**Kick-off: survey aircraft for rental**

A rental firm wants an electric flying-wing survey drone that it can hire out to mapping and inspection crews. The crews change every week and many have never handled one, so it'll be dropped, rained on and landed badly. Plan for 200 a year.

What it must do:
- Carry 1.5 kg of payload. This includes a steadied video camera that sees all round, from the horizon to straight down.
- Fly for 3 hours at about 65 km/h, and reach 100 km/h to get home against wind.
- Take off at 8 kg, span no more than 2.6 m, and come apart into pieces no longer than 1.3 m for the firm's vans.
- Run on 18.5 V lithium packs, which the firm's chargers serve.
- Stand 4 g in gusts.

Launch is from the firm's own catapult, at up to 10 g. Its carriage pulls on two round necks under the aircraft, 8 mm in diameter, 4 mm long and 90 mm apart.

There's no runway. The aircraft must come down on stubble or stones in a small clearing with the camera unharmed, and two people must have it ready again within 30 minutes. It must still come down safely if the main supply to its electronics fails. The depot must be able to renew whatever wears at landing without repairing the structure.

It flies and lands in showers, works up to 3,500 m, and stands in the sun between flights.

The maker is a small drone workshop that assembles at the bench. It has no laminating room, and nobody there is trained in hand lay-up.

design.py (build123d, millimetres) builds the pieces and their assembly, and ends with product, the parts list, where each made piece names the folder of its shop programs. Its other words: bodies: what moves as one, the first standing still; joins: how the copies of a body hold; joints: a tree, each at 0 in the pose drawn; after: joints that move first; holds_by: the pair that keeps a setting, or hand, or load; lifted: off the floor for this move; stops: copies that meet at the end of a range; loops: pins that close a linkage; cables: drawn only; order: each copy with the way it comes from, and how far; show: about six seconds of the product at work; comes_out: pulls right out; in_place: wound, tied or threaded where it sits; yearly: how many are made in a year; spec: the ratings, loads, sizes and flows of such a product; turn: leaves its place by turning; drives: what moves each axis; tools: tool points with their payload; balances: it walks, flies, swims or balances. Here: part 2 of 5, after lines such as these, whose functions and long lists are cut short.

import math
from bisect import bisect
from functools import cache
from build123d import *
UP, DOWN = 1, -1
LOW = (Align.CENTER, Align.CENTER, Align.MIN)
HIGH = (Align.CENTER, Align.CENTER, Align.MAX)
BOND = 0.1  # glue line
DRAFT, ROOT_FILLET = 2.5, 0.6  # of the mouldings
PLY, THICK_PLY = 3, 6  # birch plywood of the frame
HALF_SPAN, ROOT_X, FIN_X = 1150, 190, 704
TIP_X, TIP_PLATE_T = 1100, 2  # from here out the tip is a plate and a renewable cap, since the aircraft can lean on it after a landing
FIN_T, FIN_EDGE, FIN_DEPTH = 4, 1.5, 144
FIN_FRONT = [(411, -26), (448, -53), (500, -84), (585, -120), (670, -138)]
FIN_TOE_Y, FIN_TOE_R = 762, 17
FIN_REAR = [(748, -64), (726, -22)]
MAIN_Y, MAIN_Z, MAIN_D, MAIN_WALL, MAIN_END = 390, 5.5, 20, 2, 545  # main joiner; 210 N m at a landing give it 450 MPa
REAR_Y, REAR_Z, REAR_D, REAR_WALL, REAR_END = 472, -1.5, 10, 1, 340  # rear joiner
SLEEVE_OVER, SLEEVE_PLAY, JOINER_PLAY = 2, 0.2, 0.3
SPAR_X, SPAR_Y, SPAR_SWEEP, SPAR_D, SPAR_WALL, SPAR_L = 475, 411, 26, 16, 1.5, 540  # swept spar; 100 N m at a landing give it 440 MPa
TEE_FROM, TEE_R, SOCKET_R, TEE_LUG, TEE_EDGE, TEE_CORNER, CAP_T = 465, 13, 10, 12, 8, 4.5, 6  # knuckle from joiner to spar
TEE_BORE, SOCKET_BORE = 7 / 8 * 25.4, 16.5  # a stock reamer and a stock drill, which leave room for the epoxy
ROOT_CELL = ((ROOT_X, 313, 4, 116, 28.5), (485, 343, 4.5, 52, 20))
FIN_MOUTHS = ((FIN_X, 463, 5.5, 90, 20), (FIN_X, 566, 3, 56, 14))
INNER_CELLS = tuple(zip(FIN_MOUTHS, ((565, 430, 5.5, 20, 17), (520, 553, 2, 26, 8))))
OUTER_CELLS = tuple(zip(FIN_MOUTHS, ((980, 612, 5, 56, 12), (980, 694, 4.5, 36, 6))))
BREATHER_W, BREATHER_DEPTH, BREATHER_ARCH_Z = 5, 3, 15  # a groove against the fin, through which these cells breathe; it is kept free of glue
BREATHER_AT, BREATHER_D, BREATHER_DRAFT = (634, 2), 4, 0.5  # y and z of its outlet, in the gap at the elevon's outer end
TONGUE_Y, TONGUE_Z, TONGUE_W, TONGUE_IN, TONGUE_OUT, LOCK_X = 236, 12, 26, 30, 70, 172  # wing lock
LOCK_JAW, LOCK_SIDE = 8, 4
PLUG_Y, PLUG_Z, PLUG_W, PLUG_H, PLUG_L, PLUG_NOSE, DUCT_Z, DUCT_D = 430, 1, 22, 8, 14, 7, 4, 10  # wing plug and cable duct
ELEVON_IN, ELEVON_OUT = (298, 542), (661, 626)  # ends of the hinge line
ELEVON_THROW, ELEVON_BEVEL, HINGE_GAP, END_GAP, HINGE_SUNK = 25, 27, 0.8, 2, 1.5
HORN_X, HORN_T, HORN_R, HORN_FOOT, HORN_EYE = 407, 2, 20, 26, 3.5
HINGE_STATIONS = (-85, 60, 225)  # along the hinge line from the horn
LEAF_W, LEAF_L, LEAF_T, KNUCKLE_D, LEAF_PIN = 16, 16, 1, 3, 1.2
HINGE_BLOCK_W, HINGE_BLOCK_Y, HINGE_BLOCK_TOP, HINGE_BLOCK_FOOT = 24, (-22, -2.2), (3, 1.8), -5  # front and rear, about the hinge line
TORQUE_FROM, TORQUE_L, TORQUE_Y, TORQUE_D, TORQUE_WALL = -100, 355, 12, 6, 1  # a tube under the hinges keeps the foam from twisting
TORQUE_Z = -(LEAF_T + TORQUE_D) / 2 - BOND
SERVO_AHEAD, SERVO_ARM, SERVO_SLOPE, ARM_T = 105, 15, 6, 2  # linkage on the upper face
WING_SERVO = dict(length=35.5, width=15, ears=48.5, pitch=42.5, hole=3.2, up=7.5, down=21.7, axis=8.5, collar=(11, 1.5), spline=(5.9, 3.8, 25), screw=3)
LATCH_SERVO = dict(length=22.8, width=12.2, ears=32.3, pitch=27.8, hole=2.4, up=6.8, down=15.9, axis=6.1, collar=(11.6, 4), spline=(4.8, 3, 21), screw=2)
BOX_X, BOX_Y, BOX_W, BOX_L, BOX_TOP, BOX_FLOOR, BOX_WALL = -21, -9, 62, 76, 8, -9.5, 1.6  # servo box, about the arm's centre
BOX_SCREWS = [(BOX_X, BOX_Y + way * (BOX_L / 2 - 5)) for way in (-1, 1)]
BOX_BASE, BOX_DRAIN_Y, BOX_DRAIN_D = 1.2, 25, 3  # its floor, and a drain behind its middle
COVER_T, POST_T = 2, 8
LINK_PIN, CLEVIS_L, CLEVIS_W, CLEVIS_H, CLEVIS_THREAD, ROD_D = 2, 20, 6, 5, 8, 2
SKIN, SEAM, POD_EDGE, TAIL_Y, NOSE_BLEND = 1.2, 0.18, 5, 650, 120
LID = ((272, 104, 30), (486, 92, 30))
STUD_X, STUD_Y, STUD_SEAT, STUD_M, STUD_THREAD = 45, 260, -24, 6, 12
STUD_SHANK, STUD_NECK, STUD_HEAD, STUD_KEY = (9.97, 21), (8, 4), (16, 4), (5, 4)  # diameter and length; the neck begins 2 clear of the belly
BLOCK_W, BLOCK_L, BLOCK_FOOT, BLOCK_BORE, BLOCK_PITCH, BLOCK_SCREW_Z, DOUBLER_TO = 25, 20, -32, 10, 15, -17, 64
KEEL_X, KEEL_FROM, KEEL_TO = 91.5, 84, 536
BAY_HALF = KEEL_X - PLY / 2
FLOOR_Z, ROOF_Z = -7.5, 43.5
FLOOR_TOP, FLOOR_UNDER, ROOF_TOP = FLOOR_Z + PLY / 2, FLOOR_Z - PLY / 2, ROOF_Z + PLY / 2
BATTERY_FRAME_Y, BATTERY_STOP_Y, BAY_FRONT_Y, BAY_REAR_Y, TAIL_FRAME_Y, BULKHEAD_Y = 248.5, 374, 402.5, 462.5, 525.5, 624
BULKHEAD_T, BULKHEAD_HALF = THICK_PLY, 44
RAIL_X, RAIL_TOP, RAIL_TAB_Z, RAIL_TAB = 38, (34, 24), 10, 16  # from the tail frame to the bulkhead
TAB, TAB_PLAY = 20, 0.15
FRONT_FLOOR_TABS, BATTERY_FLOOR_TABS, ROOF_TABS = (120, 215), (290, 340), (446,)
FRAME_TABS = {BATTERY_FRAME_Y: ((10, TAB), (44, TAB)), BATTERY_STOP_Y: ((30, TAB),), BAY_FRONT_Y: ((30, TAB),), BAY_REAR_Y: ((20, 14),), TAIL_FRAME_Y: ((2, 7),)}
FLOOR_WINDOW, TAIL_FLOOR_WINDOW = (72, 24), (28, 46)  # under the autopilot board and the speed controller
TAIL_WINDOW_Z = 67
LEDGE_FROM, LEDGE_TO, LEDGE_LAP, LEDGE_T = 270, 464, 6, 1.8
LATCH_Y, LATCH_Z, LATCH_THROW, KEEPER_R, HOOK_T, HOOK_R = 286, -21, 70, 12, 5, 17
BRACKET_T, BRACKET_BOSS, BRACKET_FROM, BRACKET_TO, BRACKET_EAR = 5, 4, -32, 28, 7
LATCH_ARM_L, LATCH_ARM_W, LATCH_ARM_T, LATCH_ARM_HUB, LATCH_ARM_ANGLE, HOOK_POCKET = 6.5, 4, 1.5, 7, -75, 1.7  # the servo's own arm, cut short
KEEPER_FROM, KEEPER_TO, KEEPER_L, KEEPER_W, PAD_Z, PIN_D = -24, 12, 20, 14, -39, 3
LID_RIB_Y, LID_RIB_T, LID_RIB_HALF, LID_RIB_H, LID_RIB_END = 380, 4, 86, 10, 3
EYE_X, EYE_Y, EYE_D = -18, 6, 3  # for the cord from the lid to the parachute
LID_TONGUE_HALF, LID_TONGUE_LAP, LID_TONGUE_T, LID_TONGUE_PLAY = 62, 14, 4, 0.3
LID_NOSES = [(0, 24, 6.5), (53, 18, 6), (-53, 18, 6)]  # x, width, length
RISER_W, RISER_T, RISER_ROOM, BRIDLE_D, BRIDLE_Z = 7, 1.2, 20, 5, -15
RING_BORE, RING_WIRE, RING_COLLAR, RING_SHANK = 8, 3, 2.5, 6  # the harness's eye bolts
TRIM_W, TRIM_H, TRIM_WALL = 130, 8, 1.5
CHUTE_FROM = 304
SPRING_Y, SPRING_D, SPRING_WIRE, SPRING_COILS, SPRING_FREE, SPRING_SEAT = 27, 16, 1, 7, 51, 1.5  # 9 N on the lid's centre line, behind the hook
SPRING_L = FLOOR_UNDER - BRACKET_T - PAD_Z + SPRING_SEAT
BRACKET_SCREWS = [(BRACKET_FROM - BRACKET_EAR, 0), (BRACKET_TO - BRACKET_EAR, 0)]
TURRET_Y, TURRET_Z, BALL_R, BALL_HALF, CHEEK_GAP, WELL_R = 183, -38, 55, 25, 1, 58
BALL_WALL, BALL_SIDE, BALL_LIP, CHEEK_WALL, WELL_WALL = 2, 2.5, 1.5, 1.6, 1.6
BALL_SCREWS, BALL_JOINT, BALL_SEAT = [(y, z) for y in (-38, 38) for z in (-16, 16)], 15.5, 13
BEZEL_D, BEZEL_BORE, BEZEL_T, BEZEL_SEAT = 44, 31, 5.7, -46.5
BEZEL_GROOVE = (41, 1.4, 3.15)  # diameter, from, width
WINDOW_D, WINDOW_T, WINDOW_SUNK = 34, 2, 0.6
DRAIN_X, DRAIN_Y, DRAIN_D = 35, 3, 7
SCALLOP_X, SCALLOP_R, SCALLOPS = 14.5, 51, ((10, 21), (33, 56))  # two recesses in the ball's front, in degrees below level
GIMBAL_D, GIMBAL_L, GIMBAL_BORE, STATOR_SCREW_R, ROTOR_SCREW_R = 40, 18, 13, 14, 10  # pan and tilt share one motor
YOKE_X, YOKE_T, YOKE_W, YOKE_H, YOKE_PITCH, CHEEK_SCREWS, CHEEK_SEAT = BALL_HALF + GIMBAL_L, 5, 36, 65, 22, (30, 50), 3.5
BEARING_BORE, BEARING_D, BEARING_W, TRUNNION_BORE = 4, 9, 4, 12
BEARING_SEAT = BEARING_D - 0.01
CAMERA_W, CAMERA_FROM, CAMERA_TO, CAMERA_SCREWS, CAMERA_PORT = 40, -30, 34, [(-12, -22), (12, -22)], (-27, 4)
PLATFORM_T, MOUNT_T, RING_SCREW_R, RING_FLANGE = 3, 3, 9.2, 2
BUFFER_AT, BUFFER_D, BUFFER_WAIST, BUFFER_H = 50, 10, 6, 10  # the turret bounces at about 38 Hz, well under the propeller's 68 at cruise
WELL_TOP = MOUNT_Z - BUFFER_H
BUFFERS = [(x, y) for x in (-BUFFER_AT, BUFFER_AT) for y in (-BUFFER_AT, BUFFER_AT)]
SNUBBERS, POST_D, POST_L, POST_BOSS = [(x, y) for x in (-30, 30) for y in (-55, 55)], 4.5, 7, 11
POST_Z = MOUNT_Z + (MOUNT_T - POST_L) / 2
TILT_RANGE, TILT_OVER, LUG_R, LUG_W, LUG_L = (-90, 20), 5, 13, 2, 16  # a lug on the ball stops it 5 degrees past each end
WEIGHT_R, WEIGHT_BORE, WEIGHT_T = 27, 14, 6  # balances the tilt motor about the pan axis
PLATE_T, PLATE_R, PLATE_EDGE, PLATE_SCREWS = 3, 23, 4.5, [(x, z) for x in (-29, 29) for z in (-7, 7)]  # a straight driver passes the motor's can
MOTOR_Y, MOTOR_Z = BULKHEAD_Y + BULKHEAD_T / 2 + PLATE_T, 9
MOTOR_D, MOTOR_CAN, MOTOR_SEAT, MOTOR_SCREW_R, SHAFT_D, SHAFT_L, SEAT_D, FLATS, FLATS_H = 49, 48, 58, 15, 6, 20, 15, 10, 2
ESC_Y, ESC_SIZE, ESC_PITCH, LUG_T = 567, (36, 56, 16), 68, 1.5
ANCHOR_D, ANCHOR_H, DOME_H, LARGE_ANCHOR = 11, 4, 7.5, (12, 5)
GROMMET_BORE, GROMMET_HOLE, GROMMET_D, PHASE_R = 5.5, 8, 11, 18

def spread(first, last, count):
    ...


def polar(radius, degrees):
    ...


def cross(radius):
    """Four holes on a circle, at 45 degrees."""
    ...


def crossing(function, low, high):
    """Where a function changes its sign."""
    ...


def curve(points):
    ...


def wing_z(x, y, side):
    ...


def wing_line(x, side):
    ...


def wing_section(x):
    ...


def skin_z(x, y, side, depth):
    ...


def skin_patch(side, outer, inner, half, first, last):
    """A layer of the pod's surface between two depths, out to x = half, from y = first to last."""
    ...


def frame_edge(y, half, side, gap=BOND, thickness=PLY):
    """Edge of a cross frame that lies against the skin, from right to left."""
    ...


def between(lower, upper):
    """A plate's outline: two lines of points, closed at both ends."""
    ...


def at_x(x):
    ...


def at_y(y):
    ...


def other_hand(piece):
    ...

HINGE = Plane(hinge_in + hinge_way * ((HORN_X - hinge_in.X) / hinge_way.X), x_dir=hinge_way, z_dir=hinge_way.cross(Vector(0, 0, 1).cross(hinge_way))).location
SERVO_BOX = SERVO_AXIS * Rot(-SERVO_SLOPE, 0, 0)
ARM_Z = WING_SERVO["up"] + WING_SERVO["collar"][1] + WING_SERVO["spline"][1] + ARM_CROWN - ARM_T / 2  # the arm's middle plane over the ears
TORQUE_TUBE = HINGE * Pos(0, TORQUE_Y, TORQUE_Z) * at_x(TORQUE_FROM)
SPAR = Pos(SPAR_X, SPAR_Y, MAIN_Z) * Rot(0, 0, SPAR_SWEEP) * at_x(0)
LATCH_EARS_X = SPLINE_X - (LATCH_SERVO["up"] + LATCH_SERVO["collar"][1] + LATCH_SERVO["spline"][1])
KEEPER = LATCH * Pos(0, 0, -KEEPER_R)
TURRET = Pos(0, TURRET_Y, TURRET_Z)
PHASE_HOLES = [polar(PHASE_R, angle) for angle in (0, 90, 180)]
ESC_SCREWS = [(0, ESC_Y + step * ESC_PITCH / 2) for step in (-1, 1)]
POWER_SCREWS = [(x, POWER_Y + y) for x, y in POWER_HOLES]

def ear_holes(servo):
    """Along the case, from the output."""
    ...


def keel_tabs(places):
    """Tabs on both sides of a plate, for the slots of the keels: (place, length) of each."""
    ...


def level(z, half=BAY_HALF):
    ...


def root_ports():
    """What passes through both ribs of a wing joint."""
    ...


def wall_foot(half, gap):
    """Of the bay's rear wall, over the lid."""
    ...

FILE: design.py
def make_bay_rear_wall():
    with BuildPart() as wall:
        with BuildSketch():
            add(between(wall_foot(BAY_HALF, TRIM_WALL + 2 * BOND), level(ROOF_TOP - PLY)))
            add(keel_tabs(FRAME_TABS[BAY_REAR_Y]))
        extrude(amount=PLY / 2, both=True)
    return wall.part


def make_edge_trim():
    """The risers lie on it while the canopy opens."""
    foot = wall_foot(TRIM_W / 2, 2 * BOND)
    with BuildPart() as trim:
        extrude(between(foot, [(x, z + TRIM_H) for x, z in foot]), amount=PLY / 2 + TRIM_WALL, both=True)
        fillet(trim.edges().filter_by(GeomType.BSPLINE), 0.9 * TRIM_WALL)
        extrude(between(wall_foot(BAY_HALF, TRIM_WALL + 2 * BOND), level(0)), amount=PLY / 2, both=True, mode=Mode.SUBTRACT)
    return trim.part


def make_bay_roof():
    """From the battery stop to the tail frame and from side to side, so that rain in the open bay stays away from the power board on it."""
    waist = crossing(lambda y: skin_z(BAY_HALF, y, UP, SKIN + BOND) - ROOF_TOP, BAY_FRONT_Y, TAIL_FRAME_Y)
    rim = [(BAY_HALF, waist)] + [(crossing(lambda x: skin_z(x, y, UP, SKIN + BOND) - ROOF_TOP, 0, BAY_HALF), y) for y in spread(waist, TAIL_FRAME_Y - PLY / 2, 7)[1:]]
    with BuildPart() as roof:
        with BuildSketch():
            add(between(level(BATTERY_STOP_Y + THICK_PLY / 2), level(waist)))
            add(between(rim, [(-x, y) for x, y in rim]))
            add(keel_tabs([(y, TAB) for y in ROOF_TABS]))
            with Locations(*POWER_SCREWS):
                Circle(1.7, mode=Mode.SUBTRACT)
        extrude(amount=PLY / 2, both=True)
    return roof.part


@cache
def make_left_bay_ledge():
    """The lid is wider than the frame; this closes the side bay over the strip outside the keel."""
    inner = KEEL_X + PLY / 2
    (_, front, _), (_, rear, _) = LID
    with BuildPart() as ledge:
        with BuildSketch():
            Polygon((inner, LEDGE_FROM), (front + LEDGE_LAP, LEDGE_FROM), (rear + LEDGE_LAP + 2, LEDGE_TO), (inner, LEDGE_TO), align=None)
        extrude(amount=-50)
        add(skin_patch(DOWN, SKIN + BOND, SKIN + BOND + LEDGE_T, front + 2 * LEDGE_LAP, LEDGE_FROM - 10, LEDGE_TO + 10), mode=Mode.INTERSECT)
    return ledge.part


def make_right_bay_ledge():
    return other_hand(make_left_bay_ledge())


def rail_slots(outward=0):
    """In the thick bulkhead they run out to the edge."""
    with BuildSketch() as slots:
        with Locations((0, RAIL_TAB_Z)):
            with GridLocations(2 * RAIL_X + outward, 0, 2, 1):
                Rectangle(PLY + TAB_PLAY + outward, RAIL_TAB + TAB_PLAY)
    return slots.sketch


def make_tail_frame():
    y = TAIL_FRAME_Y
    with BuildPart() as frame:
        with BuildSketch():
            add(between(frame_edge(y, BAY_HALF, DOWN), frame_edge(y, BAY_HALF, UP)))
            add(keel_tabs(FRAME_TABS[y]))
            with Locations((0, TAIL_WINDOW_Z)):  # motor supply
                RectangleRounded(40, 40, 6, mode=Mode.SUBTRACT)
            add(rail_slots(), mode=Mode.SUBTRACT)
            with Locations((0, FLOOR_Z)):
                with GridLocations(60, 0, 2, 1):
                    Rectangle(TAB + TAB_PLAY, PLY + TAB_PLAY, mode=Mode.SUBTRACT)
        extrude(amount=PLY / 2, both=True)
    return frame.part


def make_tail_floor():
    front, rear = TAIL_FRAME_Y + PLY / 2, BULKHEAD_Y - BULKHEAD_T / 2
    rim = [(crossing(lambda x: skin_z(x, y, DOWN, SKIN + BOND) - FLOOR_UNDER, 0, 75 - (y - front) / 3), y) for y in spread(front, rear, 9)]
    with BuildPart() as floor:
        with BuildSketch():
            add(between(rim, [(-x, y) for x, y in rim]))
            with Locations((0, TAIL_FRAME_Y)):
                with GridLocations(60, 0, 2, 1):
                    Rectangle(TAB, PLY)
            with Locations(*ESC_SCREWS):
                Circle(1.7, mode=Mode.SUBTRACT)
            with Locations((0, ESC_Y)):
                RectangleRounded(*TAIL_FLOOR_WINDOW, 6, mode=Mode.SUBTRACT)
        extrude(amount=PLY / 2, both=True)
    return floor.part


def make_tail_rail():
    """Ties the bulkhead into the frame, by a tab through each."""
    front, rear = TAIL_FRAME_Y + PLY / 2, BULKHEAD_Y - BULKHEAD_T / 2
    with BuildPart() as rail:
        with BuildSketch():
            Polygon((front, FLOOR_TOP), (rear, FLOOR_TOP), (rear, RAIL_TOP[1]), (front, RAIL_TOP[0]), align=None)
            for y, length in ((TAIL_FRAME_Y, PLY), (BULKHEAD_Y, BULKHEAD_T)):
                with Locations((y, RAIL_TAB_Z)):
                    Rectangle(length, RAIL_TAB)
        extrude(amount=PLY / 2, both=True)
    return rail.part


def make_motor_bulkhead():
    with BuildPart() as bulkhead:
        with BuildSketch():
            add(between(*[frame_edge(BULKHEAD_Y, BULKHEAD_HALF, side, thickness=BULKHEAD_T) for side in (DOWN, UP)]))
            add(rail_slots(BULKHEAD_HALF - RAIL_X), mode=Mode.SUBTRACT)
            with Locations((0, MOTOR_Z)):
                Circle(MOTOR_SCREW_R + 4, mode=Mode.SUBTRACT)
                with Locations(*PHASE_HOLES):
                    Circle(GROMMET_D / 2 + 0.5, mode=Mode.SUBTRACT)
                with Locations(*PLATE_SCREWS):
                    Circle(2.25, mode=Mode.SUBTRACT)
            for x, z, diameter in ((19, 30, 10), (21, FLOOR_TOP, 5)):  # cooling air, and a drain
                with Locations((x, z), (-x, z)):
                    Circle(diameter / 2, mode=Mode.SUBTRACT)
        extrude(amount=BULKHEAD_T / 2, both=True)
    return bulkhead.part


def make_motor_mount():
    """It is screwed to the motor on the bench, and to the bulkhead from behind."""
    with BuildPart() as mount:
        with BuildSketch():
            Circle(PLATE_R)
            RectangleRounded(*[2 * (half + PLATE_EDGE) for half in PLATE_SCREWS[-1]], PLATE_EDGE)
            with Locations(PHASE_HOLES[1]):
                Circle(GROMMET_HOLE / 2 + PLATE_T)
            Circle(5, mode=Mode.SUBTRACT)
            with Locations(*cross(MOTOR_SCREW_R), *PLATE_SCREWS):  # the inner four are M4 on a 30 mm circle, as on 50 mm outrunners
                Circle(2.25, mode=Mode.SUBTRACT)
            with Locations(*PHASE_HOLES):
                Circle(GROMMET_HOLE / 2, mode=Mode.SUBTRACT)
        extrude(amount=PLATE_T / 2, both=True)
    return mount.part


def make_stud_block():
    """Its bore takes the stud's bending, so that the thread only holds the stud in."""
    height = FLOOR_UNDER - BLOCK_FOOT
    with BuildPart() as block:
        Box(BLOCK_W, BLOCK_L, height, align=LOW)
        Cylinder(STUD_M / 2, height, align=LOW, mode=Mode.SUBTRACT)
        Cylinder(BLOCK_BORE / 2, STUD_SEAT - BLOCK_FOOT, align=LOW, mode=Mode.SUBTRACT)
        Cone(BLOCK_BORE / 2 + 0.4, BLOCK_BORE / 2, 0.4, align=LOW, mode=Mode.SUBTRACT)
        with BuildSketch(Plane.XZ):
            with Locations((0, BLOCK_SCREW_Z - BLOCK_FOOT)):
                with GridLocations(BLOCK_PITCH, 0, 2, 1):
                    Circle(2)
        extrude(amount=BLOCK_L, both=True, mode=Mode.SUBTRACT)
    return block.part


def stud_profile():
    """Radius and height, from the thread's tip to the head's face; the shoulder lies at z = 0."""
    (shank, shank_l), (neck, neck_l), (head, head_l) = ((d / 2, length) for d, length in (STUD_SHANK, STUD_NECK, STUD_HEAD))
    thread, under = STUD_M / 2, -shank_l - neck_l
    return [(thread - 0.7, STUD_THREAD), (thread, STUD_THREAD - 0.7), (thread, 2), (thread - 0.7, 2), (thread - 0.7, 0), (shank, 0), (shank, -shank_l), (neck, -shank_l),
            (neck, under), (head - 0.5, under), (head, under - 0.5), (head, under - head_l + 1.5), (head - 1.5, under - head_l)]


def make_launch_stud():
    """The catapult's carriage takes the neck, with 490 N at 10 g and the full payload. It is fitted with thread lock."""
    profile = stud_profile()
    face = profile[-1][1]
    with BuildPart() as stud:
        with BuildSketch(Plane.XZ):
            Polygon((0, STUD_THREAD), *profile, (0, face), align=None)
        revolve(axis=Axis.Z)
        with BuildSketch(Plane.XY.offset(face)):
            RegularPolygon(STUD_KEY[0] / 2, 6, major_radius=False)  # for a 5 mm hex key
        extrude(amount=STUD_KEY[1], mode=Mode.SUBTRACT)
        with Locations((0, 0, face)):
            Cylinder(STUD_KEY[0] / 2, STUD_KEY[1] + 1, align=LOW, mode=Mode.SUBTRACT)  # chip room
    return stud.part


def make_wing_lock():
    """Takes the wing's tongue; about the screw, at the tongue's middle plane."""
    inboard, outboard = TONGUE_IN - (ROOT_X - LOCK_X) + 3, ROOT_X - PLY - LOCK_X
    with BuildPart() as lock:
        with Locations((outboard, 0, 0)):
            Box(inboard + outboard, TONGUE_W + 2 * LOCK_SIDE, PLY + 2 * LOCK_JAW, align=(Align.MAX, Align.CENTER, Align.CENTER))
        chamfer(lock.edges().filter_by(Axis.X), 2)
        Box(60, TONGUE_W + 0.6, PLY + 0.4, mode=Mode.SUBTRACT)
        Cylinder(2.25, 40, mode=Mode.SUBTRACT)
        with Locations((0, 0, -PLY / 2 - LOCK_JAW)):
            Cylinder(2.5, 6, align=LOW, mode=Mode.SUBTRACT)  # M4 heat-set insert
    return lock.part


# ======================================================================== Parachute release


def make_latch_bracket():
    """About the latch's axis. It is screwed under the battery floor, and carries the servo and the lid's spring."""
    holes, ceiling = ear_holes(LATCH_SERVO), FLOOR_UNDER - LATCH_Z
    middle, width = sum(holes) / 2, LATCH_SERVO["ears"] + 4
    with BuildPart() as bracket:
        with BuildSketch(Plane.YZ.offset(LATCH_EARS_X)):
            with Locations((middle, ceiling)):
                Rectangle(width, ceiling + 6, align=(Align.CENTER, Align.MAX))
                Rectangle(LATCH_SERVO["length"] + 0.5, 2 * ceiling, align=(Align.CENTER, Align.MAX), mode=Mode.SUBTRACT)
            with Locations(*[(y, 0) for y in holes]):
                Circle(0.85, mode=Mode.SUBTRACT)
        extrude(amount=-POST_T)
        with BuildSketch(Plane.XY.offset(ceiling)):
            with Locations((BRACKET_FROM, middle)):
                RectangleRounded(BRACKET_TO - BRACKET_FROM, width, 4, align=(Align.MIN, Align.CENTER))
            with Locations((BRACKET_FROM, 0)):
                SlotCenterToCenter(2 * BRACKET_EAR, 2 * BRACKET_EAR)
            SlotCenterPoint((0, SPRING_Y / 2), (0, SPRING_Y), SPRING_D + 3)
        extrude(amount=-BRACKET_T)
        with Locations((0, SPRING_Y, ceiling)):  # the spring's spigot
            Cylinder(SPRING_D / 2 - SPRING_WIRE - BOND, BRACKET_T + BRACKET_BOSS, align=HIGH)
        with Locations(*[(x, y, ceiling) for x, y in BRACKET_SCREWS]):
            Cylinder(4.5, BRACKET_T + BRACKET_BOSS, align=HIGH)
            Cylinder(2, 5, align=HIGH, mode=Mode.SUBTRACT)  # M3 heat-set inserts
            Cylinder(1.7, BRACKET_T + BRACKET_BOSS, align=HIGH, mode=Mode.SUBTRACT)
    return bracket.part


def latch_arm_outline(grow=0):
    with BuildSketch() as outline:
        Circle(LATCH_ARM_HUB / 2 + grow)
        SlotCenterPoint(polar(LATCH_ARM_L / 2, LATCH_ARM_ANGLE), polar(LATCH_ARM_L, LATCH_ARM_ANGLE), LATCH_ARM_W + 2 * grow)
    return outline.sketch


def make_latch_hook():
    """The keeper pulls straight at the servo's axis, so it needs no torque to hold. The servo's splined arm lies in its pocket and turns it."""
    throat, deep = PIN_D / 2 + 0.05, 1.5
    with BuildPart() as hook:
        with BuildSketch():
            with BuildLine():
                ThreePointArc((-5, 0), (0, 5), (5, 0))
                Polyline((5, 0), (7, -KEEPER_R - 1), (4, -HOOK_R), (-4, -HOOK_R), (-4, -KEEPER_R - throat - 0.6), (-2.5, -KEEPER_R - throat - 0.15), (deep, -KEEPER_R - throat))
                ThreePointArc((deep, -KEEPER_R - throat), (deep + throat, -KEEPER_R), (deep, -KEEPER_R + throat))
                Polyline((deep, -KEEPER_R + throat), (-2.2, -KEEPER_R + throat + 0.7), (-5, 0))
            make_face()
            Circle(1.1, mode=Mode.SUBTRACT)
        extrude(amount=HOOK_T / 2, both=True)
        with BuildSketch(Plane.XY.offset(-HOOK_T / 2)):
            add(latch_arm_outline(BOND / 2))
        extrude(amount=HOOK_POCKET, mode=Mode.SUBTRACT)
    return hook.part


def lid_layer(depth, half, first, last):
    """All that lies under a fitting which stands that far from the belly's outside."""
    return skin_patch(DOWN, -15, depth, half + 8, first, last)


def lid_rib(y):
    """Across the lid, from y aft."""
    def top(x, height):
        return x, skin_z(x, y, DOWN, SKIN) + height

    side = [top(LID_RIB_HALF, -3), top(LID_RIB_HALF, LID_RIB_END), top(LID_RIB_HALF / 2, 0.8 * LID_RIB_H)]
    with BuildPart() as rib:
        with BuildSketch(Plane.XZ.offset(-y)):
            Polygon(top(0, -12), *side, top(0, LID_RIB_H), *[(-x, z) for x, z in reversed(side)], align=None)
        extrude(amount=-LID_RIB_T)
    return rib.part


def make_lid_rib():
    with BuildPart() as rib:
        add(lid_rib(LID_RIB_Y))
        add(lid_layer(SKIN + BOND, LID_RIB_HALF, LID_RIB_Y - 10, LID_RIB_Y + 14), mode=Mode.SUBTRACT)
    return rib.part


EYE_Z = PAD_Z + EYE_D - 0.5


def make_lid_keeper():
    """About its pin, with the lid's front rib, a seat for the spring and an eye for the cord. It is bonded to the lid with the latch shut, which takes up the tolerances."""
    level_z = LATCH_Z - KEEPER_R
    pad = PAD_Z - level_z
    with BuildPart() as keeper:
        with BuildSketch(Plane.XY.offset(pad)):
            with Locations((KEEPER_FROM, 0)):
                Rectangle(KEEPER_TO - KEEPER_FROM, KEEPER_L, align=(Align.MIN, Align.CENTER))
            Rectangle(2 * KEEPER_TO, SPRING_Y + SPRING_D / 2 + 1, align=(Align.CENTER, Align.MIN))
        extrude(amount=-8)
        add(KEEPER.inverse() * lid_rib(LATCH_Y - KEEPER_L / 2))
        with BuildSketch(Plane.YZ):
            Polygon((-KEEPER_L / 2, pad), (KEEPER_L / 2, pad), (2.5, 2.5), (-2.5, 2.5), align=None)
            Circle(3.6)
            Circle((PIN_D + BOND) / 2, mode=Mode.SUBTRACT)
        extrude(amount=KEEPER_W / 2, both=True)
        with BuildSketch(Plane.XY.offset(pad)):  # open at the rear, so that the lid draws off the spring
            SlotCenterPoint((0, SPRING_Y + SPRING_D), (0, SPRING_Y), SPRING_D + 0.6)
        extrude(amount=-SPRING_SEAT, mode=Mode.SUBTRACT)
        with BuildSketch(Plane.XZ.offset(-EYE_Y)):
            with Locations((EYE_X, EYE_Z - level_z)):
                Circle(EYE_D / 2 + 2)
                Circle(EYE_D / 2, mode=Mode.SUBTRACT)
        extrude(amount=EYE_Y - KEEPER_L / 2)
        with Locations((0, LID_RIB_T - KEEPER_L / 2, pad)):
            Box(HOOK_T + 1, KEEPER_L, 20, align=(Align.CENTER, Align.MIN, Align.MIN), mode=Mode.SUBTRACT)
        add(KEEPER.inverse() * lid_layer(SKIN + BOND, LID_RIB_HALF, LATCH_Y - KEEPER_L, LATCH_Y + 2 * SPRING_Y), mode=Mode.SUBTRACT)
    return keeper.part


def make_lid_tongue():
    """A bar bonded across the lid; its three noses lie over the opening's rear edge, and slip off it as the wind turns the lid over."""
    edge = LID[1][0]
    with BuildPart() as tongue:
        with BuildSketch():
            with Locations((0, edge)):
                Rectangle(2 * LID_TONGUE_HALF, LID_TONGUE_LAP, align=(Align.CENTER, Align.MAX))
            for x, width, length in LID_NOSES:
                with Locations((x, edge)):
                    RectangleRounded(width, 2 * length, 3)
        extrude(amount=-50)
        add(skin_patch(DOWN, SKIN + BOND, SKIN + LID_TONGUE_T, LID_TONGUE_HALF + 8, edge - 30, edge + 20), mode=Mode.INTERSECT)
        add(lid_layer(SKIN + LID_TONGUE_PLAY, LID_TONGUE_HALF, edge - 0.5, edge + 20), mode=Mode.SUBTRACT)
    return tongue.part


def make_lid_spring():
    return tube(SPRING_D, SPRING_WIRE, SPRING_L)


def make_parachute():
    """In its bag, 1.1 litres as packed by hand: the folded canopy fills the deep bay, and its lines and harness lie ahead of it on the lid."""
    front, rear, top = BAY_FRONT_Y + PLY / 2 + 0.5, BAY_REAR_Y - PLY / 2 - TRIM_WALL - 0.2, ROOF_TOP - PLY - 0.5
    with BuildPart() as pack:
        with BuildSketch(Plane.YZ) as side:
            Polygon((CHUTE_FROM, -50), (rear, -50), (rear, top), (front, top), (front, FLOOR_UNDER - 2), (CHUTE_FROM, FLOOR_UNDER - 2), align=None)
            fillet(side.vertices().group_by(Axis.Y)[-1], 6)
        extrude(amount=BAY_HALF - 1, both=True)
        add(skin_patch(DOWN, -40, SKIN + 2 * BOND, BAY_HALF + 5, LATCH_Y, rear + 10), mode=Mode.SUBTRACT)
        with Locations((0, LATCH_Y + SPRING_Y, 0)):  # it gives way round the spring, the lid's rib and the roof's nuts
            Box(2 * KEEPER_TO + 4, 2 * SPRING_D, 120, mode=Mode.SUBTRACT)
        add(lid_rib(LID_RIB_Y), mode=Mode.SUBTRACT)
        with Locations(*[(x, y, top) for x, y in POWER_SCREWS[:2]]):
            Cylinder(ANCHOR_D / 2 + 0.5, DOME_H, align=HIGH, mode=Mode.SUBTRACT)
        with Locations(*[Pos(0, MAIN_Y, BRIDLE_Z) * at_x(x) for x in (STUD_X, -STUD_X)]):  # the bridle lies free where a riser takes it
            Cylinder(BRIDLE_D + 2, RISER_W + 2, mode=Mode.SUBTRACT)
            Cylinder(BRIDLE_D / 2, RISER_W + 2)
    return pack.part


def make_parachute_riser():
    """A band round the main sleeve and through a rear leg of the parachute's harness."""
    with BuildPart() as riser:
        for grow, mode in ((RISER_T, Mode.ADD), (0, Mode.SUBTRACT)):
            top, bottom, drop = (MAIN_D + SLEEVE_OVER) / 2 + grow, BRIDLE_D / 2 + grow, MAIN_Z - BRIDLE_Z
            lean = math.degrees(math.asin((top - bottom) / drop))
            with BuildSketch() as outline:
                with BuildLine():
                    over, under = CenterArc((0, 0), top, -lean, 180 + 2 * lean), CenterArc((0, -drop), bottom, 180 + lean, 180 - 2 * lean)
                    Line(over @ 1, under @ 0)
                    Line(under @ 1, over @ 0)
                make_face()
            extrude(outline.sketch, amount=RISER_W / 2, both=True, mode=mode)
    return riser.part


RING_Z = RING_COLLAR + RING_BORE / 2 + RING_WIRE - 1


def make_harness_eye():
    """Takes a front leg of the harness, in a stud's block. Its collar seats on z = 0."""
    with BuildPart() as eye:
        Cylinder(2, RING_SHANK, align=HIGH)
        chamfer(eye.edges().group_by(Axis.Z)[0], 0.48)
        Cylinder(RING_BORE / 2, RING_COLLAR, align=LOW)
        with Locations(Pos(0, 0, RING_Z) * at_x(0)):
            Torus((RING_BORE + RING_WIRE) / 2, RING_WIRE / 2)
    return eye.part




@cache
def inner_body():
    return Solid.make_loft([wing_section(x) for x in (ROOT_X + PLY, FIN_X - FIN_T / 2)])


@cache
def outer_body():
    roots = spread(math.sqrt(HALF_SPAN + 2 - FIN_X - FIN_T / 2), math.sqrt(2), 17)
    return Solid.make_loft([wing_section(HALF_SPAN + 2 - u * u) for u in roots])


def cell(ends):
    with BuildPart() as core:
        for x, y, z, width, height in ends:
            with BuildSketch(Plane.YZ.offset(x)):
                with Locations((y, z)):
                    SlotOverall(width, height)
        loft(ruled=True)
    return core.part


def root_cores():
    """All that one side core forms from the wing's root"""
    with BuildPart() as cores:
        for y, z, diameter, end in ((MAIN_Y, MAIN_Z, MAIN_D + SLEEVE_OVER, TEE_FROM), (REAR_Y, REAR_Z, REAR_D + SLEEVE_OVER, REAR_END), (PLUG_Y, DUCT_Z, DUCT_D, HORN_X)):
            with Locations(Pos(0, y, z) * at_x(ROOT_X)):
                Cylinder(diameter / 2 + BOND, end - ROOT_X, align=LOW)
        with Locations(Pos(0, TONGUE_Y, TONGUE_Z) * at_x(ROOT_X)):
            Box(TONGUE_W + 2 * BOND, PLY + 2 * BOND, TONGUE_OUT, align=LOW)
        with Locations(Pos(0, PLUG_Y, PLUG_Z + 2) * at_x(ROOT_X)):
            Box(PLUG_W + 1, PLUG_H + 5, PLUG_L + 26, align=LOW)
        add(cell(ROOT_CELL))
    return cores.part


def tip_cores():
    """What a second side core forms from the inner panel's outer end"""
    front, rear = (Vector(y + way * (width - height) / 2, z) for way, (_, y, z, width, height) in zip((1, -1), FIN_MOUTHS))
    over_spar, to_outlet = ThreePointArc(front, ((front.X + rear.X) / 2, BREATHER_ARCH_Z), rear), Line(FIN_MOUTHS[1][1:3], BREATHER_AT)
    with BuildPart() as cores:
        for ends in INNER_CELLS:
            add(cell(ends))
        with BuildSketch(Plane.YZ.offset(FIN_X)):  # the breather's groove
            SlotArc(over_spar, BREATHER_W)
            SlotArc(to_outlet, BREATHER_W)
        extrude(amount=-FIN_T / 2 - BREATHER_DEPTH)
        with BuildSketch(Plane.YZ.offset(FIN_X)):  # its outlet
            with Locations(BREATHER_AT):
                Circle(BREATHER_D / 2)
        extrude(amount=ELEVON_OUT[0] - FIN_X, taper=BREATHER_DRAFT)
    return cores.part


def spar_cores():
    """All that one side core forms in the outer panel"""
    with BuildPart() as cores:
        with Locations(SPAR):
            Cylinder(SPAR_D / 2 + BOND, SPAR_L + 1, align=LOW)
        for ends in OUTER_CELLS:
            add(cell(ends))
    return cores.part


TEE_L = MAIN_END - TEE_FROM

SOCKET = Pos(-TEE_FROM, -MAIN_Y, -MAIN_Z) * SPAR
SOCKET_L = (TEE_L - (SOCKET * Pos(-SOCKET_R, 0, 0)).position.X) / math.cos(math.radians(SPAR_SWEEP))


def socket_flank(x, side):
    """A point in plan on the socket's rear (UP) or front (DOWN) flank."""
    start = (SOCKET * Pos(side * SOCKET_R, 0, 0)).position
    return x, start.Y + (x - start.X) * math.tan(math.radians(SPAR_SWEEP))


def tee_outline(grow):
    """In plan, from the sleeve's axis at the tee's inner end."""
    with BuildSketch() as outline:
        Polygon((0, -TEE_R), (TEE_L, -TEE_R), socket_flank(TEE_L, DOWN), socket_flank((SOCKET * Pos(SOCKET_R, 0, SOCKET_L)).position.X, UP), socket_flank(0, UP), align=None)
        if grow:
            offset(amount=grow, kind=Kind.INTERSECTION)
    return outline.sketch


BOX_FOOT = SERVO_BOX * Pos(BOX_X, BOX_Y, BOX_FLOOR)


def top_pockets():
    """What the upper half of the mould forms in the inner panel"""
    with BuildPart() as pockets:
        with BuildSketch(Plane.XY.offset(MAIN_Z - TEE_R)):
            with Locations((TEE_FROM, MAIN_Y)):
                add(tee_outline(BOND))
        extrude(amount=50)
        with BuildSketch(Plane(SPAR)):  # the spar's groove
            with Locations((0, 20)):
                SlotCenterToCenter(40, SPAR_D + 2 * BOND, rotation=90)
        extrude(amount=SPAR_L / 2)
        with BuildSketch(Plane(BOX_FOOT)):
            with Locations((0, 0.8)):
                RectangleRounded(BOX_W + 0.8, BOX_L + 2.6, 4)
        extrude(amount=40, dir=(0, 0, 1))
        with BuildSketch(Plane((BOX_FOOT * Pos(0, BOX_DRAIN_Y, 2)).position)):  # the drain
            Circle(BOX_DRAIN_D / 2 + 0.8)
        extrude(amount=-17, taper=4)
        for x in HINGE_STATIONS:  # the hinge blocks
            with BuildSketch(Plane(HINGE * Pos(x, 0, HINGE_BLOCK_FOOT - BOND))):
                Rectangle(HINGE_BLOCK_W + 2 * BOND, BOND - HINGE_BLOCK_Y[0], align=(Align.CENTER, Align.MAX))
            extrude(amount=20, dir=(0, 0, 1))
    return pockets.part


def hinge_seats():
    with BuildPart() as seats:
        with Locations(*[HINGE * Pos(x, 0, 0) for x in HINGE_STATIONS]):
            with Locations((0, 0, -LEAF_T / 2)):
                Box(LEAF_W + 0.6, 2 * LEAF_L + 0.6, 10, align=LOW)
            with Locations((0, 0, -KNUCKLE_D / 2 - 0.5)):
                Box(LEAF_W + 0.6, KNUCKLE_D + 1, 10, align=LOW)
    return seats.part


def behind_hinge(front, inset):
    """The room aft of a line (y, z about the hinge), between the elevon's ends."""
    with BuildPart() as room:
        with BuildSketch(Plane(HINGE * at_x(0))):
            Polygon(*front, (140, front[-1][1]), (140, front[0][1]), align=None)
        extrude(amount=400, both=True)
        with Locations((ELEVON_IN[0] + inset, 600, 0)):
            Box(ELEVON_OUT[0] - ELEVON_IN[0] - 2 * inset, 400, 120, align=(Align.MIN, Align.CENTER, Align.CENTER), mode=Mode.INTERSECT)
    return room.part


def elevon_bay():
    return behind_hinge([(-HINGE_GAP, 30), (-HINGE_GAP, -30)], -END_GAP / 2)


def bevel_y(z):
    return HINGE_GAP - z * math.tan(math.radians(ELEVON_BEVEL))


def elevon_room():
    return behind_hinge([(HINGE_GAP, 30), (HINGE_GAP, 0), (bevel_y(-30), -30)], END_GAP / 2)


def torque_groove():
    with BuildPart() as groove:
        with BuildSketch(Plane(TORQUE_TUBE).offset(-1)):
            with Locations((0, TORQUE_D)):
                SlotCenterToCenter(2 * TORQUE_D, TORQUE_D + 2 * BOND, rotation=90)
        extrude(amount=TORQUE_L + 2)
    return groove.part


def horn_slot():
    with BuildPart() as slot:
        with Locations(HINGE):
            Box(HORN_T + 2 * BOND, 2 * (HORN_FOOT + BOND), 60)
    return slot.part


@cache
def make_left_inner_panel():
    with BuildPart() as panel:
        add(inner_body())
        for room in (elevon_bay(), top_pockets(), root_cores(), tip_cores()):
            add(room, mode=Mode.SUBTRACT)
    return panel.part


@cache
def make_left_outer_panel():
    with BuildPart() as panel:
        add(outer_body())
        split(bisect_by=Plane.ZY.offset(-TIP_X))
        add(spar_cores(), mode=Mode.SUBTRACT)
    return panel.part


@cache
def make_left_tip_plate():
    """Bonded on the outer panel; it guards the panel's foam when the cap is cut off"""
    with BuildPart() as plate:
        add(outer_body())
        for cut in (Plane.YZ.offset(TIP_X), Plane.ZY.offset(-TIP_X - TIP_PLATE_T)):
            split(bisect_by=cut)
    return plate.part


@cache
def make_left_tip_cap():
    """Stuck on the plate with contact cement, and renewed when it is worn"""
    with BuildPart() as cap:
        add(outer_body())
        split(bisect_by=Plane.YZ.offset(TIP_X + TIP_PLATE_T))
    return cap.part


@cache
def make_left_elevon():
    with BuildPart() as elevon:
        add(inner_body())
        add(elevon_room(), mode=Mode.INTERSECT)
        for room in (hinge_seats(), torque_groove(), horn_slot()):
            add(room, mode=Mode.SUBTRACT)
    return elevon.part


def make_right_inner_panel():
    return other_hand(make_left_inner_panel())


def make_right_outer_panel():
    return other_hand(make_left_outer_panel())


def make_right_tip_plate():
    return other_hand(make_left_tip_plate())


def make_right_tip_cap():
    return other_hand(make_left_tip_cap())


def make_right_elevon():
    return other_hand(make_left_elevon())


def make_wing_rib():
    upper, lower = ([(p.Y, p.Z) for p in wing_line(ROOT_X + PLY / 2, side)] for side in (UP, DOWN))
    with BuildPart() as rib:
        with BuildSketch():
            with BuildLine():
                add(curve(upper))
                add(curve(lower))
                Line(upper[-1], lower[-1])
            make_face()
            add(root_ports(), mode=Mode.SUBTRACT)
            with Locations(ROOT_CELL[0][1:3]):
                SlotOverall(ROOT_CELL[0][3] - 10, ROOT_CELL[0][4] - 8, mode=Mode.SUBTRACT)
        extrude(amount=PLY / 2, both=True)
    return rib.part


def make_fin():
    """Bonded between the two panels; its rounded edge stands just proud of their upper face."""
    section = curve([(p.Y, p.Z) for p in wing_line(FIN_X, UP)])
    upper = [section @ t + (section % t).rotate(Axis.Z, 90) * FIN_EDGE for t in (u * u for u in spread(0, 1, 15))]
    nose, tail, toe = upper[0], upper[-1] + (section % 1) * FIN_EDGE, Vector(FIN_TOE_Y, FIN_TOE_R - FIN_DEPTH)
    slope = math.tan(math.radians(SPAR_SWEEP))
    with BuildPart() as fin:
        with BuildSketch() as outline:
            with BuildLine():
                back = Spline(*upper[:-1], tail, tangents=((0, 1), section % 1), tangent_scalars=(1, 1))
                Spline(nose, *FIN_FRONT, toe - (0, FIN_TOE_R), tangents=((0, -1), (1, 0)), tangent_scalars=(1, 1))
                round_toe = CenterArc(toe, FIN_TOE_R, -90, 116)
                Spline(round_toe @ 1, *FIN_REAR, back @ 1, tangents=(round_toe % 1, (0, 1)), tangent_scalars=(1, 1))
            make_face()
            fillet(outline.vertices().sort_by_distance(tail)[0], 2 * FIN_EDGE)
        extrude(amount=FIN_T / 2, both=True)
        fillet(fin.faces().filter_by(Plane.XY).edges(), FIN_EDGE)
        with BuildSketch():
            with Locations((SPAR_Y + (FIN_X - SPAR_X) * slope, MAIN_Z)):  # the spar passes aslant
                SlotOverall(SPAR_D * math.hypot(1, slope) + FIN_T * slope + 2 * BOND, SPAR_D + 2 * BOND)
            for _, y, z, width, height in FIN_MOUTHS:  # between the panels' cells
                with Locations((y, z)):
                    SlotOverall(width - 6, height - 2)
        extrude(amount=FIN_T, both=True, mode=Mode.SUBTRACT)
    return fin.part


def tee_plan():
    """Two lugs on the sleeve, and the socket that joins them."""
    with BuildSketch() as plan:
        add(tee_outline(0))
        with BuildSketch(mode=Mode.SUBTRACT) as notch:
            Polygon((TEE_LUG, -2 * TEE_R), (TEE_L - TEE_LUG, -2 * TEE_R), socket_flank(TEE_L - TEE_LUG, DOWN), socket_flank(TEE_LUG, DOWN), align=None)
            fillet(notch.vertices(), TEE_CORNER)
    return plan.sketch


def make_spar_tee():
    """Carries the spar's bending into the joiner's sleeve"""
    with BuildPart() as tee:
        extrude(tee_plan(), amount=TEE_R, both=True)
        with Locations(*[(0, TEE_R, side * TEE_R) for side in (UP, DOWN)]):
            Box(3 * TEE_L, TEE_L, 2 * (TEE_R - SOCKET_R), align=(Align.CENTER, Align.MIN, Align.CENTER), mode=Mode.SUBTRACT)
        rear = tee.faces().sort_by(Axis((0, 0, 0), Plane(SOCKET).x_dir))[-1]
        fillet(rear.edges().sort_by(SortBy.LENGTH)[-2:] + tee.edges().filter_by(Axis.X).group_by(Axis.Y)[0], TEE_EDGE)
        with Locations(at_x(0)):
            Cylinder(TEE_BORE / 2, TEE_L, align=LOW, mode=Mode.SUBTRACT)
        with Locations(SOCKET):
            Cylinder(SOCKET_BORE / 2, 2 * SOCKET_L, align=LOW, mode=Mode.SUBTRACT)
    return tee.part


def make_spar_cap():
    """Closes the tee's pocket and the spar's groove"""
    with BuildPart() as cap:
        with BuildSketch():
            add(tee_outline(0))
            with Locations(Pos(SPAR_X - TEE_FROM, SPAR_Y - MAIN_Y) * Rot(0, 0, SPAR_SWEEP)):
                Rectangle(SPAR_L / 2, SPAR_D, align=(Align.MIN, Align.CENTER))
            split(bisect_by=Plane.YZ.offset(FIN_X - FIN_T / 2 - BOND - TEE_FROM), keep=Keep.BOTTOM)
        extrude(amount=CAP_T / 2, both=True)
    return cap.part


def make_wing_tongue():
    """About the lock screw"""
    inboard = TONGUE_IN - (ROOT_X - LOCK_X)
    with BuildPart() as tongue:
        with BuildSketch() as outline:
            with Locations((-inboard, 0)):
                Rectangle(TONGUE_IN + TONGUE_OUT, TONGUE_W, align=(Align.MIN, Align.CENTER))
            chamfer(outline.vertices(), 4)
            Circle(2.2, mode=Mode.SUBTRACT)
        extrude(amount=PLY / 2, both=True)
    return tongue.part


def make_elevon_horn():
    """About the hinge line. It is bonded on the torque tube and through the elevon, so its foot shows below."""
    def under(y):
        point = (HINGE * Pos(0, y, 0)).position
        return wing_z(point.X, point.Y, DOWN) - point.Z - 0.8

    heel = under(6)
    with BuildPart() as horn:
        with BuildSketch():
            with BuildLine():
                eye = CenterArc((0, HORN_R), HORN_EYE, 35, 145)
                Polyline(eye @ 1, (HINGE_GAP, 3), (HINGE_GAP, 0), (bevel_y(heel) - 0.4, heel), (HORN_FOOT, under(HORN_FOOT)), (HORN_FOOT, 0), (16, 3), eye @ 0)
            make_face()
            with Locations((0, HORN_R)):
                Circle(LINK_PIN / 2 + 0.025, mode=Mode.SUBTRACT)
            with Locations((TORQUE_Y, TORQUE_Z)):
                Circle((TORQUE_D + BOND) / 2, mode=Mode.SUBTRACT)
        extrude(amount=HORN_T / 2, both=True)
    return horn.part


def make_hinge_block():
    """Bonded into the wing; the hinge's leaf is bonded into its slot, and the glue runs through the leaf's holes. About the hinge line"""
    front, rear = HINGE_BLOCK_Y
    with BuildPart() as block:
        with BuildSketch(Plane.YZ):
            Polygon((front, HINGE_BLOCK_FOOT), (rear, HINGE_BLOCK_FOOT), (rear, HINGE_BLOCK_TOP[1]), (front, HINGE_BLOCK_TOP[0]), align=None)
        extrude(amount=HINGE_BLOCK_W / 2, both=True)
        Box(LEAF_W + 0.4, 2 * LEAF_L + 1, LEAF_T + 2 * BOND, mode=Mode.SUBTRACT)
    return block.part


LEAD_Y = -22  # where the lead leaves a wing servo's floor


def make_servo_box():
    """Bonded into the foam; about the middle of its floor"""
    height = BOX_TOP - BOX_FLOOR
    screws = [(x - BOX_X, y - BOX_Y) for x, y in BOX_SCREWS]
    with BuildPart() as box:
        with BuildSketch():
            RectangleRounded(BOX_W, BOX_L, 4)
        extrude(amount=height)
        with BuildSketch(Plane.XY.offset(BOX_BASE)):
            RectangleRounded(BOX_W - 2 * BOX_WALL, BOX_L - 2 * BOX_WALL, 4 - BOX_WALL)
            with Locations(*screws):
                RectangleRounded(9, 9, 2, mode=Mode.SUBTRACT)
        extrude(amount=height, mode=Mode.SUBTRACT)
        with Locations(*[(x, y, height) for x, y in screws]):
            Cylinder(2, 5, align=HIGH, mode=Mode.SUBTRACT)  # M3 heat-set inserts
            Cylinder(1.7, 8, align=HIGH, mode=Mode.SUBTRACT)
        with Locations((0, LEAD_Y - BOX_Y - 2, BOX_BASE)):  # the lead leaves on either hand
            Box(BOX_W, 12, height, align=LOW, mode=Mode.SUBTRACT)
        with Locations((0, BOX_DRAIN_Y, 0)):
            Cylinder(BOX_DRAIN_D / 2, 4, mode=Mode.SUBTRACT)
    return box.part


@cache
def make_left_servo_carrier():
    """A cover with the servo hanging under it; about the arm's centre"""
    with BuildPart() as carrier:
        with BuildSketch(Plane.XY.offset(BOX_TOP)):
            with Locations((BOX_X, BOX_Y)):
                RectangleRounded(BOX_W, BOX_L, 4)
            RectangleRounded(CLEVIS_W + 4, 32, 2, mode=Mode.SUBTRACT)  # clears the arm, the clevis and its pin
            with Locations(*BOX_SCREWS):
                Circle(1.7, mode=Mode.SUBTRACT)
        extrude(amount=COVER_T)
        with BuildSketch(Plane.YZ.offset(-ARM_Z)):
            with Locations(*[(y, 0) for y in ear_holes(WING_SERVO)]):
                with Locations((0, BOX_TOP)):
                    Rectangle(6.5, BOX_TOP + 6, align=(Align.CENTER, Align.MAX))
                Circle(1.15, mode=Mode.SUBTRACT)
        extrude(amount=-POST_T)
    return carrier.part


def make_right_servo_carrier():
    return other_hand(make_left_servo_carrier())


ROD_L, ROD_THREAD = SERVO_AHEAD - 2 * (CLEVIS_L - CLEVIS_THREAD + 1), 12


def make_pushrod():
    """M2 at both ends"""
    with BuildPart() as rod:
        Cylinder(ROD_D / 2, ROD_L)
    return rod.part


# ======================================================================== Turret


WELL_FOOT, WELL_BOSS = -8, 10


def well_radius(z):
    """Of the inside, which widens upward."""
    return WELL_R + (z - WELL_FOOT) * math.tan(math.radians(DRAFT))


def make_turret_well():
    """Lines the belly's opening and carries the isolators and the snubbers"""
    reach, foot, top = math.hypot(BUFFER_AT, BUFFER_AT), well_radius(WELL_FOOT), well_radius(WELL_TOP)
    with BuildPart() as well:
        with Locations((0, 0, WELL_FOOT)):
            Cone(foot + WELL_WALL, top + WELL_WALL, WELL_TOP - WELL_FOOT, align=LOW)
        for angle in (45, 135):
            with BuildSketch(Plane.XY.offset(WELL_TOP)):  # ears
                SlotCenterToCenter(2 * reach, 14, rotation=angle)
            extrude(amount=-3)
            with BuildSketch(Plane.XY.offset(WELL_TOP)):  # ribs
                Rectangle(2 * reach, 3, rotation=angle)
            extrude(amount=-WELL_BOSS)
        with Locations(*[(x, y, WELL_TOP) for x, y in BUFFERS]):
            Cylinder(POST_BOSS / 2, WELL_BOSS, align=HIGH)
            Cylinder(2.5, 6, align=HIGH, mode=Mode.SUBTRACT)  # M4 heat-set inserts
            Cylinder(2.2, WELL_BOSS, align=HIGH, mode=Mode.SUBTRACT)
        with Locations((0, 0, WELL_FOOT)):
            Cone(foot, top, WELL_TOP - WELL_FOOT, align=LOW, mode=Mode.SUBTRACT)
        with Locations(*[(x, y, POST_Z) for x, y in SNUBBERS]):
            Cylinder(POST_BOSS / 2, WELL_BOSS, align=HIGH)
            with Locations((0, 0, -WELL_BOSS)):
                Cone(0.5, POST_BOSS / 2, 5, align=HIGH)
            Cylinder(2, 5, align=HIGH, mode=Mode.SUBTRACT)  # M3 heat-set inserts
            Cylinder(1.7, 7, align=HIGH, mode=Mode.SUBTRACT)
        with Locations(Pos(0, 0, skin_z(0, TURRET_Y + WELL_R, DOWN, SKIN) - TURRET_Z) * at_y(WELL_R)):  # drains the belly
            Cylinder(2.5, 4 * WELL_WALL, mode=Mode.SUBTRACT)
        add(TURRET.inverse() * skin_patch(DOWN, -20, SKIN + BOND, WELL_R + 12, TURRET_Y - WELL_R - 12, TURRET_Y + WELL_R + 12), mode=Mode.SUBTRACT)
    return well.part


def make_turret_mount():
    with BuildPart() as mount:
        with BuildSketch() as outline:
            Circle(GIMBAL_D / 2 + 6)
            for k in range(2):
                SlotCenterToCenter(2 * math.hypot(BUFFER_AT, BUFFER_AT), 16, rotation=45 + 90 * k)
            fillet(outline.vertices().filter_by(lambda v: math.hypot(v.X, v.Y) < GIMBAL_D), 10)
            for buffer, snubber in zip(BUFFERS, SNUBBERS):
                SlotCenterPoint((Vector(buffer) + snubber) / 2, snubber, 15)
            with Locations(*SNUBBERS):
                Circle(GROMMET_HOLE / 2, mode=Mode.SUBTRACT)
            Circle(GIMBAL_BORE / 2, mode=Mode.SUBTRACT)
            with Locations(*BUFFERS):
                Circle(2.25, mode=Mode.SUBTRACT)
            with Locations(*cross(STATOR_SCREW_R)):
                Circle(1.45, mode=Mode.SUBTRACT)
            with PolarLocations(RING_SCREW_R, 2):
                Circle(1, mode=Mode.SUBTRACT)  # M2
        extrude(amount=MOUNT_T)
    return mount.part


YOKE_SCREWS = [(way * (YOKE_X + YOKE_T / 2), step * YOKE_PITCH / 2) for way in (1, -1) for step in (-1, 1)]


def make_pan_platform():
    with BuildPart() as platform:
        with BuildSketch():
            Circle(BALL_R)
            Circle(GROMMET_HOLE / 2, mode=Mode.SUBTRACT)
            with GridLocations(0, 72, 1, 2):
                SlotOverall(46, 22, mode=Mode.SUBTRACT)
            with Locations(*cross(ROTOR_SCREW_R), *YOKE_SCREWS):
                Circle(1.5, mode=Mode.SUBTRACT)
        extrude(amount=PLATFORM_T)
    return platform.part


YOKE_THREAD, YOKE_DRILL = 6, 8


def make_yoke_arm():
    """About the tilt axis, inner face at z = 0. One arm takes the motor and the other the bearing"""
    with BuildPart() as arm:
        with BuildSketch():
            Circle(YOKE_W / 2)
            Rectangle(YOKE_W, YOKE_H, align=(Align.CENTER, Align.MIN))
            Circle(BEARING_D / 2 - 0.75, mode=Mode.SUBTRACT)
            with Locations(*cross(STATOR_SCREW_R)):
                Circle(1.45, mode=Mode.SUBTRACT)
            with Locations(*[(0, y) for y in CHEEK_SCREWS]):
                Circle(1.25, mode=Mode.SUBTRACT)  # M2.5
            with Locations((0, sum(CHEEK_SCREWS) / 2)):
                with GridLocations(19, 0, 2, 1):
                    SlotOverall(28, 8, rotation=90, mode=Mode.SUBTRACT)
        extrude(amount=YOKE_T)
        Cylinder(BEARING_SEAT / 2, BEARING_W, align=LOW, mode=Mode.SUBTRACT)  # N7 for a 684 bearing
        Cone(BEARING_SEAT / 2 + 0.3, BEARING_SEAT / 2, 0.3, align=LOW, mode=Mode.SUBTRACT)
        with Locations(*[Pos(step * YOKE_PITCH / 2, 0, YOKE_T / 2) * at_y(YOKE_H) for step in (-1, 1)]):
            Cylinder(1.25, YOKE_THREAD, align=LOW, mode=Mode.SUBTRACT)  # M2.5
            Cylinder(1.025, YOKE_DRILL, align=LOW, mode=Mode.SUBTRACT)
    return arm.part


LUG_SWING = (TILT_RANGE[1] - TILT_RANGE[0]) / 2 + TILT_OVER  # each way from plumb
WEIGHT_SCREWS = cross(STATOR_SCREW_R)[:2]


def make_balance_weight():
    """Inside the bearing's arm, about the tilt axis; its two ends are the stops for the ball's lug"""
    with BuildPart() as weight:
        with BuildSketch():
            Circle(WEIGHT_R)
            Circle(WEIGHT_BORE / 2, mode=Mode.SUBTRACT)
            apex = Vector(0, LUG_W / 2 / math.sin(math.radians(LUG_SWING)))
            Polygon(apex, *[apex + polar(2 * WEIGHT_R, way * LUG_SWING - 90) for way in (-1, 0, 1)], align=None, mode=Mode.SUBTRACT)
            with Locations(*WEIGHT_SCREWS):
                Circle(1.25, mode=Mode.SUBTRACT)  # M2.5
        extrude(amount=WEIGHT_T)
    return weight.part


drain_mouth = Vector(DRAIN_X, DRAIN_Y, -math.sqrt(BALL_R**2 - DRAIN_X**2 - DRAIN_Y**2))
DRAIN = Plane(drain_mouth, z_dir=drain_mouth).location


def moulded_cheek():
    """A round cheek below the belly line, a plain barrel inside the well."""
    outside = YOKE_X + YOKE_T
    with BuildPart() as cheek:
        with BuildSketch(Plane.YZ):
            with BuildLine():
                outer, inner = (CenterArc((0, 0), radius, 180, 90) for radius in (BALL_R, BALL_R - CHEEK_WALL))
                Polyline(outer @ 0, (-BALL_R, YOKE_H), (CHEEK_WALL - BALL_R, YOKE_H), inner @ 0)
                Line(outer @ 1, inner @ 1)
            make_face()
        revolve(axis=Axis.Z, revolution_arc=180)
        split(bisect_by=Plane.YZ.offset(BALL_HALF + CHEEK_GAP))
        split(bisect_by=Plane((BALL_R, 0, YOKE_H - 0.3), z_dir=(math.tan(math.radians(DRAFT)), 0, -1)))
        with Locations(*[Pos(0, 0, z) * at_x(outside) for z in CHEEK_SCREWS]):  # screw bosses
            Cone(4.1, 4.3, BALL_R - outside - 0.6, align=LOW)
        fillet(cheek.edges().filter_by(GeomType.BSPLINE).filter_by(lambda edge: edge.length < 30), ROOT_FILLET)
        with Locations(*[Pos(0, 0, z) * at_x(outside) for z in CHEEK_SCREWS]):
            Cylinder(1.45, 20, mode=Mode.SUBTRACT)
            with Locations((0, 0, CHEEK_SEAT)):
                Cone(2.7, 2.9, 10, align=LOW, mode=Mode.SUBTRACT)
    return cheek.part


def make_turret_cheek():
    with BuildPart() as cheek:
        add(moulded_cheek())
        with Locations(DRAIN):
            Cylinder(DRAIN_D / 2, 8, mode=Mode.SUBTRACT)
    return cheek.part


BALL_INSIDE, BALL_FLOOR, LIP_R = BALL_R - BALL_WALL, BALL_HALF - BALL_SIDE, BALL_R - BALL_WALL / 2


def drum(radius, side):
    """The slice of a ball from its middle to a flat side, along the tilt axis."""
    with BuildPart() as piece:
        with BuildSketch() as profile:
            Circle(radius)
            with Locations((side / 2, 0)):
                Rectangle(abs(side), radius, align=(Align.CENTER, Align.MIN), mode=Mode.INTERSECT)
            fillet(profile.vertices().sort_by_distance((2 * side, radius))[0], radius - BALL_INSIDE + 1)
        revolve(axis=Axis.X)
    return piece.part


def lens_opening():
    with BuildPart() as room:
        with Locations((0, 0, BEZEL_SEAT)):
            Cylinder(BEZEL_GROOVE[0] / 2 + BOND, BEZEL_T + 5, align=HIGH)
    return room.part


def boss_roots(shell, x, least):
    """Where the bosses stand on a flat side."""
    return shell.edges().filter_by(GeomType.CIRCLE).filter_by(lambda edge: abs(edge.arc_center.X - x) < 0.01 and least < edge.radius < 5)


def scallops(grow=0):
    """The recesses, open toward the flat side, or the wall behind them."""
    with BuildPart() as rooms:
        for first, last in SCALLOPS:
            with BuildSketch(Plane.YZ.offset(SCALLOP_X - grow)) as outline:
                with BuildLine():
                    inner, outer = (CenterArc((0, 0), radius, 180 + first - grow, last - first + 2 * grow) for radius in (SCALLOP_R - grow, BALL_R + 4))
                    Line(inner @ 0, outer @ 0)
                    Line(inner @ 1, outer @ 1)
                make_face()
                fillet(outline.vertices(), 1.5)
            extrude(amount=BALL_FLOOR - SCALLOP_X + grow, taper=-1)
    return rooms.part


def make_left_ball_shell():
    """The half on the tilt motor; its lip centres the other half. The seam lets both leave their moulds"""
    with BuildPart() as shell:
        add(drum(BALL_R, BALL_HALF))
        with Locations(at_x(0)):  # lip
            Cylinder(LIP_R - 0.05, BALL_LIP, align=HIGH)
            Cylinder(BALL_INSIDE, BALL_LIP, align=HIGH, mode=Mode.SUBTRACT)
        add(drum(BALL_INSIDE, BALL_FLOOR) - scallops(BALL_WALL), mode=Mode.SUBTRACT)
        add(scallops(), mode=Mode.SUBTRACT)
        add(lens_opening(), mode=Mode.SUBTRACT)
        with Locations(at_x(BALL_JOINT)):
            with Locations(*BALL_SCREWS):
                Cone(2.4, 2.6, BALL_FLOOR - BALL_JOINT, align=LOW)
                Cylinder(0.85, 8, align=LOW, mode=Mode.SUBTRACT)
            with Locations(*cross(ROTOR_SCREW_R)):
                Cylinder(1.45, BALL_HALF, align=LOW, mode=Mode.SUBTRACT)
        fillet(boss_roots(shell, BALL_FLOOR, 2), ROOT_FILLET)
    return shell.part


def make_right_ball_shell():
    """The half that carries the camera, with a trunnion for the bearing's pin."""
    with BuildPart() as shell:
        add(drum(BALL_R, -BALL_HALF))
        add(drum(BALL_INSIDE, -BALL_FLOOR), mode=Mode.SUBTRACT)
        with Locations(at_x(0)):  # rebate
            Cylinder(LIP_R, BALL_LIP + 0.2, align=HIGH, mode=Mode.SUBTRACT)
        add(lens_opening(), mode=Mode.SUBTRACT)
        with BuildSketch():  # trunnion
            Polygon((-YOKE_X, 0), (-YOKE_X, 2.85), (1.15 - YOKE_X, 4), (-BALL_HALF, 4.8), (-BALL_HALF, 0), align=None)
        revolve(axis=Axis.X)
        with Locations(at_x(-YOKE_X)):
            Cylinder((BEARING_BORE + BOND) / 2, TRUNNION_BORE, align=LOW, mode=Mode.SUBTRACT)
            with Locations((0, 0, TRUNNION_BORE)):
                Cone(1.5, 1.7, GIMBAL_L, align=LOW, mode=Mode.SUBTRACT)
        with Locations(at_x(-BALL_HALF)):
            with Locations(*BALL_SCREWS):  # screw wells, across to the other half
                Cone(4.7, 4, BALL_HALF + BALL_JOINT, align=LOW)
                Cone(3.2, 2.6, BALL_HALF + BALL_SEAT, align=LOW, mode=Mode.SUBTRACT)
                Cylinder(1.25, 2 * BALL_HALF, align=LOW, mode=Mode.SUBTRACT)
            with Locations(*CAMERA_SCREWS):
                Cone(4, 3.6, BALL_HALF - CAMERA_W / 2, align=LOW)
                Cylinder(1.45, 12, mode=Mode.SUBTRACT)
        fillet(boss_roots(shell, -BALL_FLOOR, 2) + boss_roots(shell, -BALL_HALF, 4), ROOT_FILLET)
        with BuildSketch(Plane(at_x(-BALL_HALF) * Rot(0, 0, -90 - sum(TILT_RANGE) / 2))):  # lug
            with Locations((LUG_R, 0)):
                Rectangle(LUG_R - 3, LUG_W, align=(Align.MAX, Align.CENTER))
        extrude(amount=-LUG_L, taper=1)
        with Locations(at_x(-BALL_HALF) * Pos(*CAMERA_PORT)):
            Cylinder(4, 8, mode=Mode.SUBTRACT)
    return shell.part


WINDOW_Z = BEZEL_T - WINDOW_SUNK - WINDOW_T


def make_lens_bezel():
    """Its back lies at z = 0. The ball's halves close in its groove."""
    groove_d, groove_from, groove_w = BEZEL_GROOVE
    with BuildPart() as bezel:
        Cylinder(BEZEL_D / 2, BEZEL_T, align=LOW)
        with Locations((0, 0, WINDOW_Z)):
            Cylinder(WINDOW_D / 2 + BOND, BEZEL_T, align=LOW, mode=Mode.SUBTRACT)
        chamfer(bezel.edges().group_by(Axis.Z)[-1], 0.5)
        Cylinder(BEZEL_BORE / 2, BEZEL_T, align=LOW, mode=Mode.SUBTRACT)
        with BuildSketch(Plane.XY.offset(groove_from)):
            Circle(BEZEL_D)
            Circle(groove_d / 2, mode=Mode.SUBTRACT)
        extrude(amount=groove_w, mode=Mode.SUBTRACT)
    return bezel.part
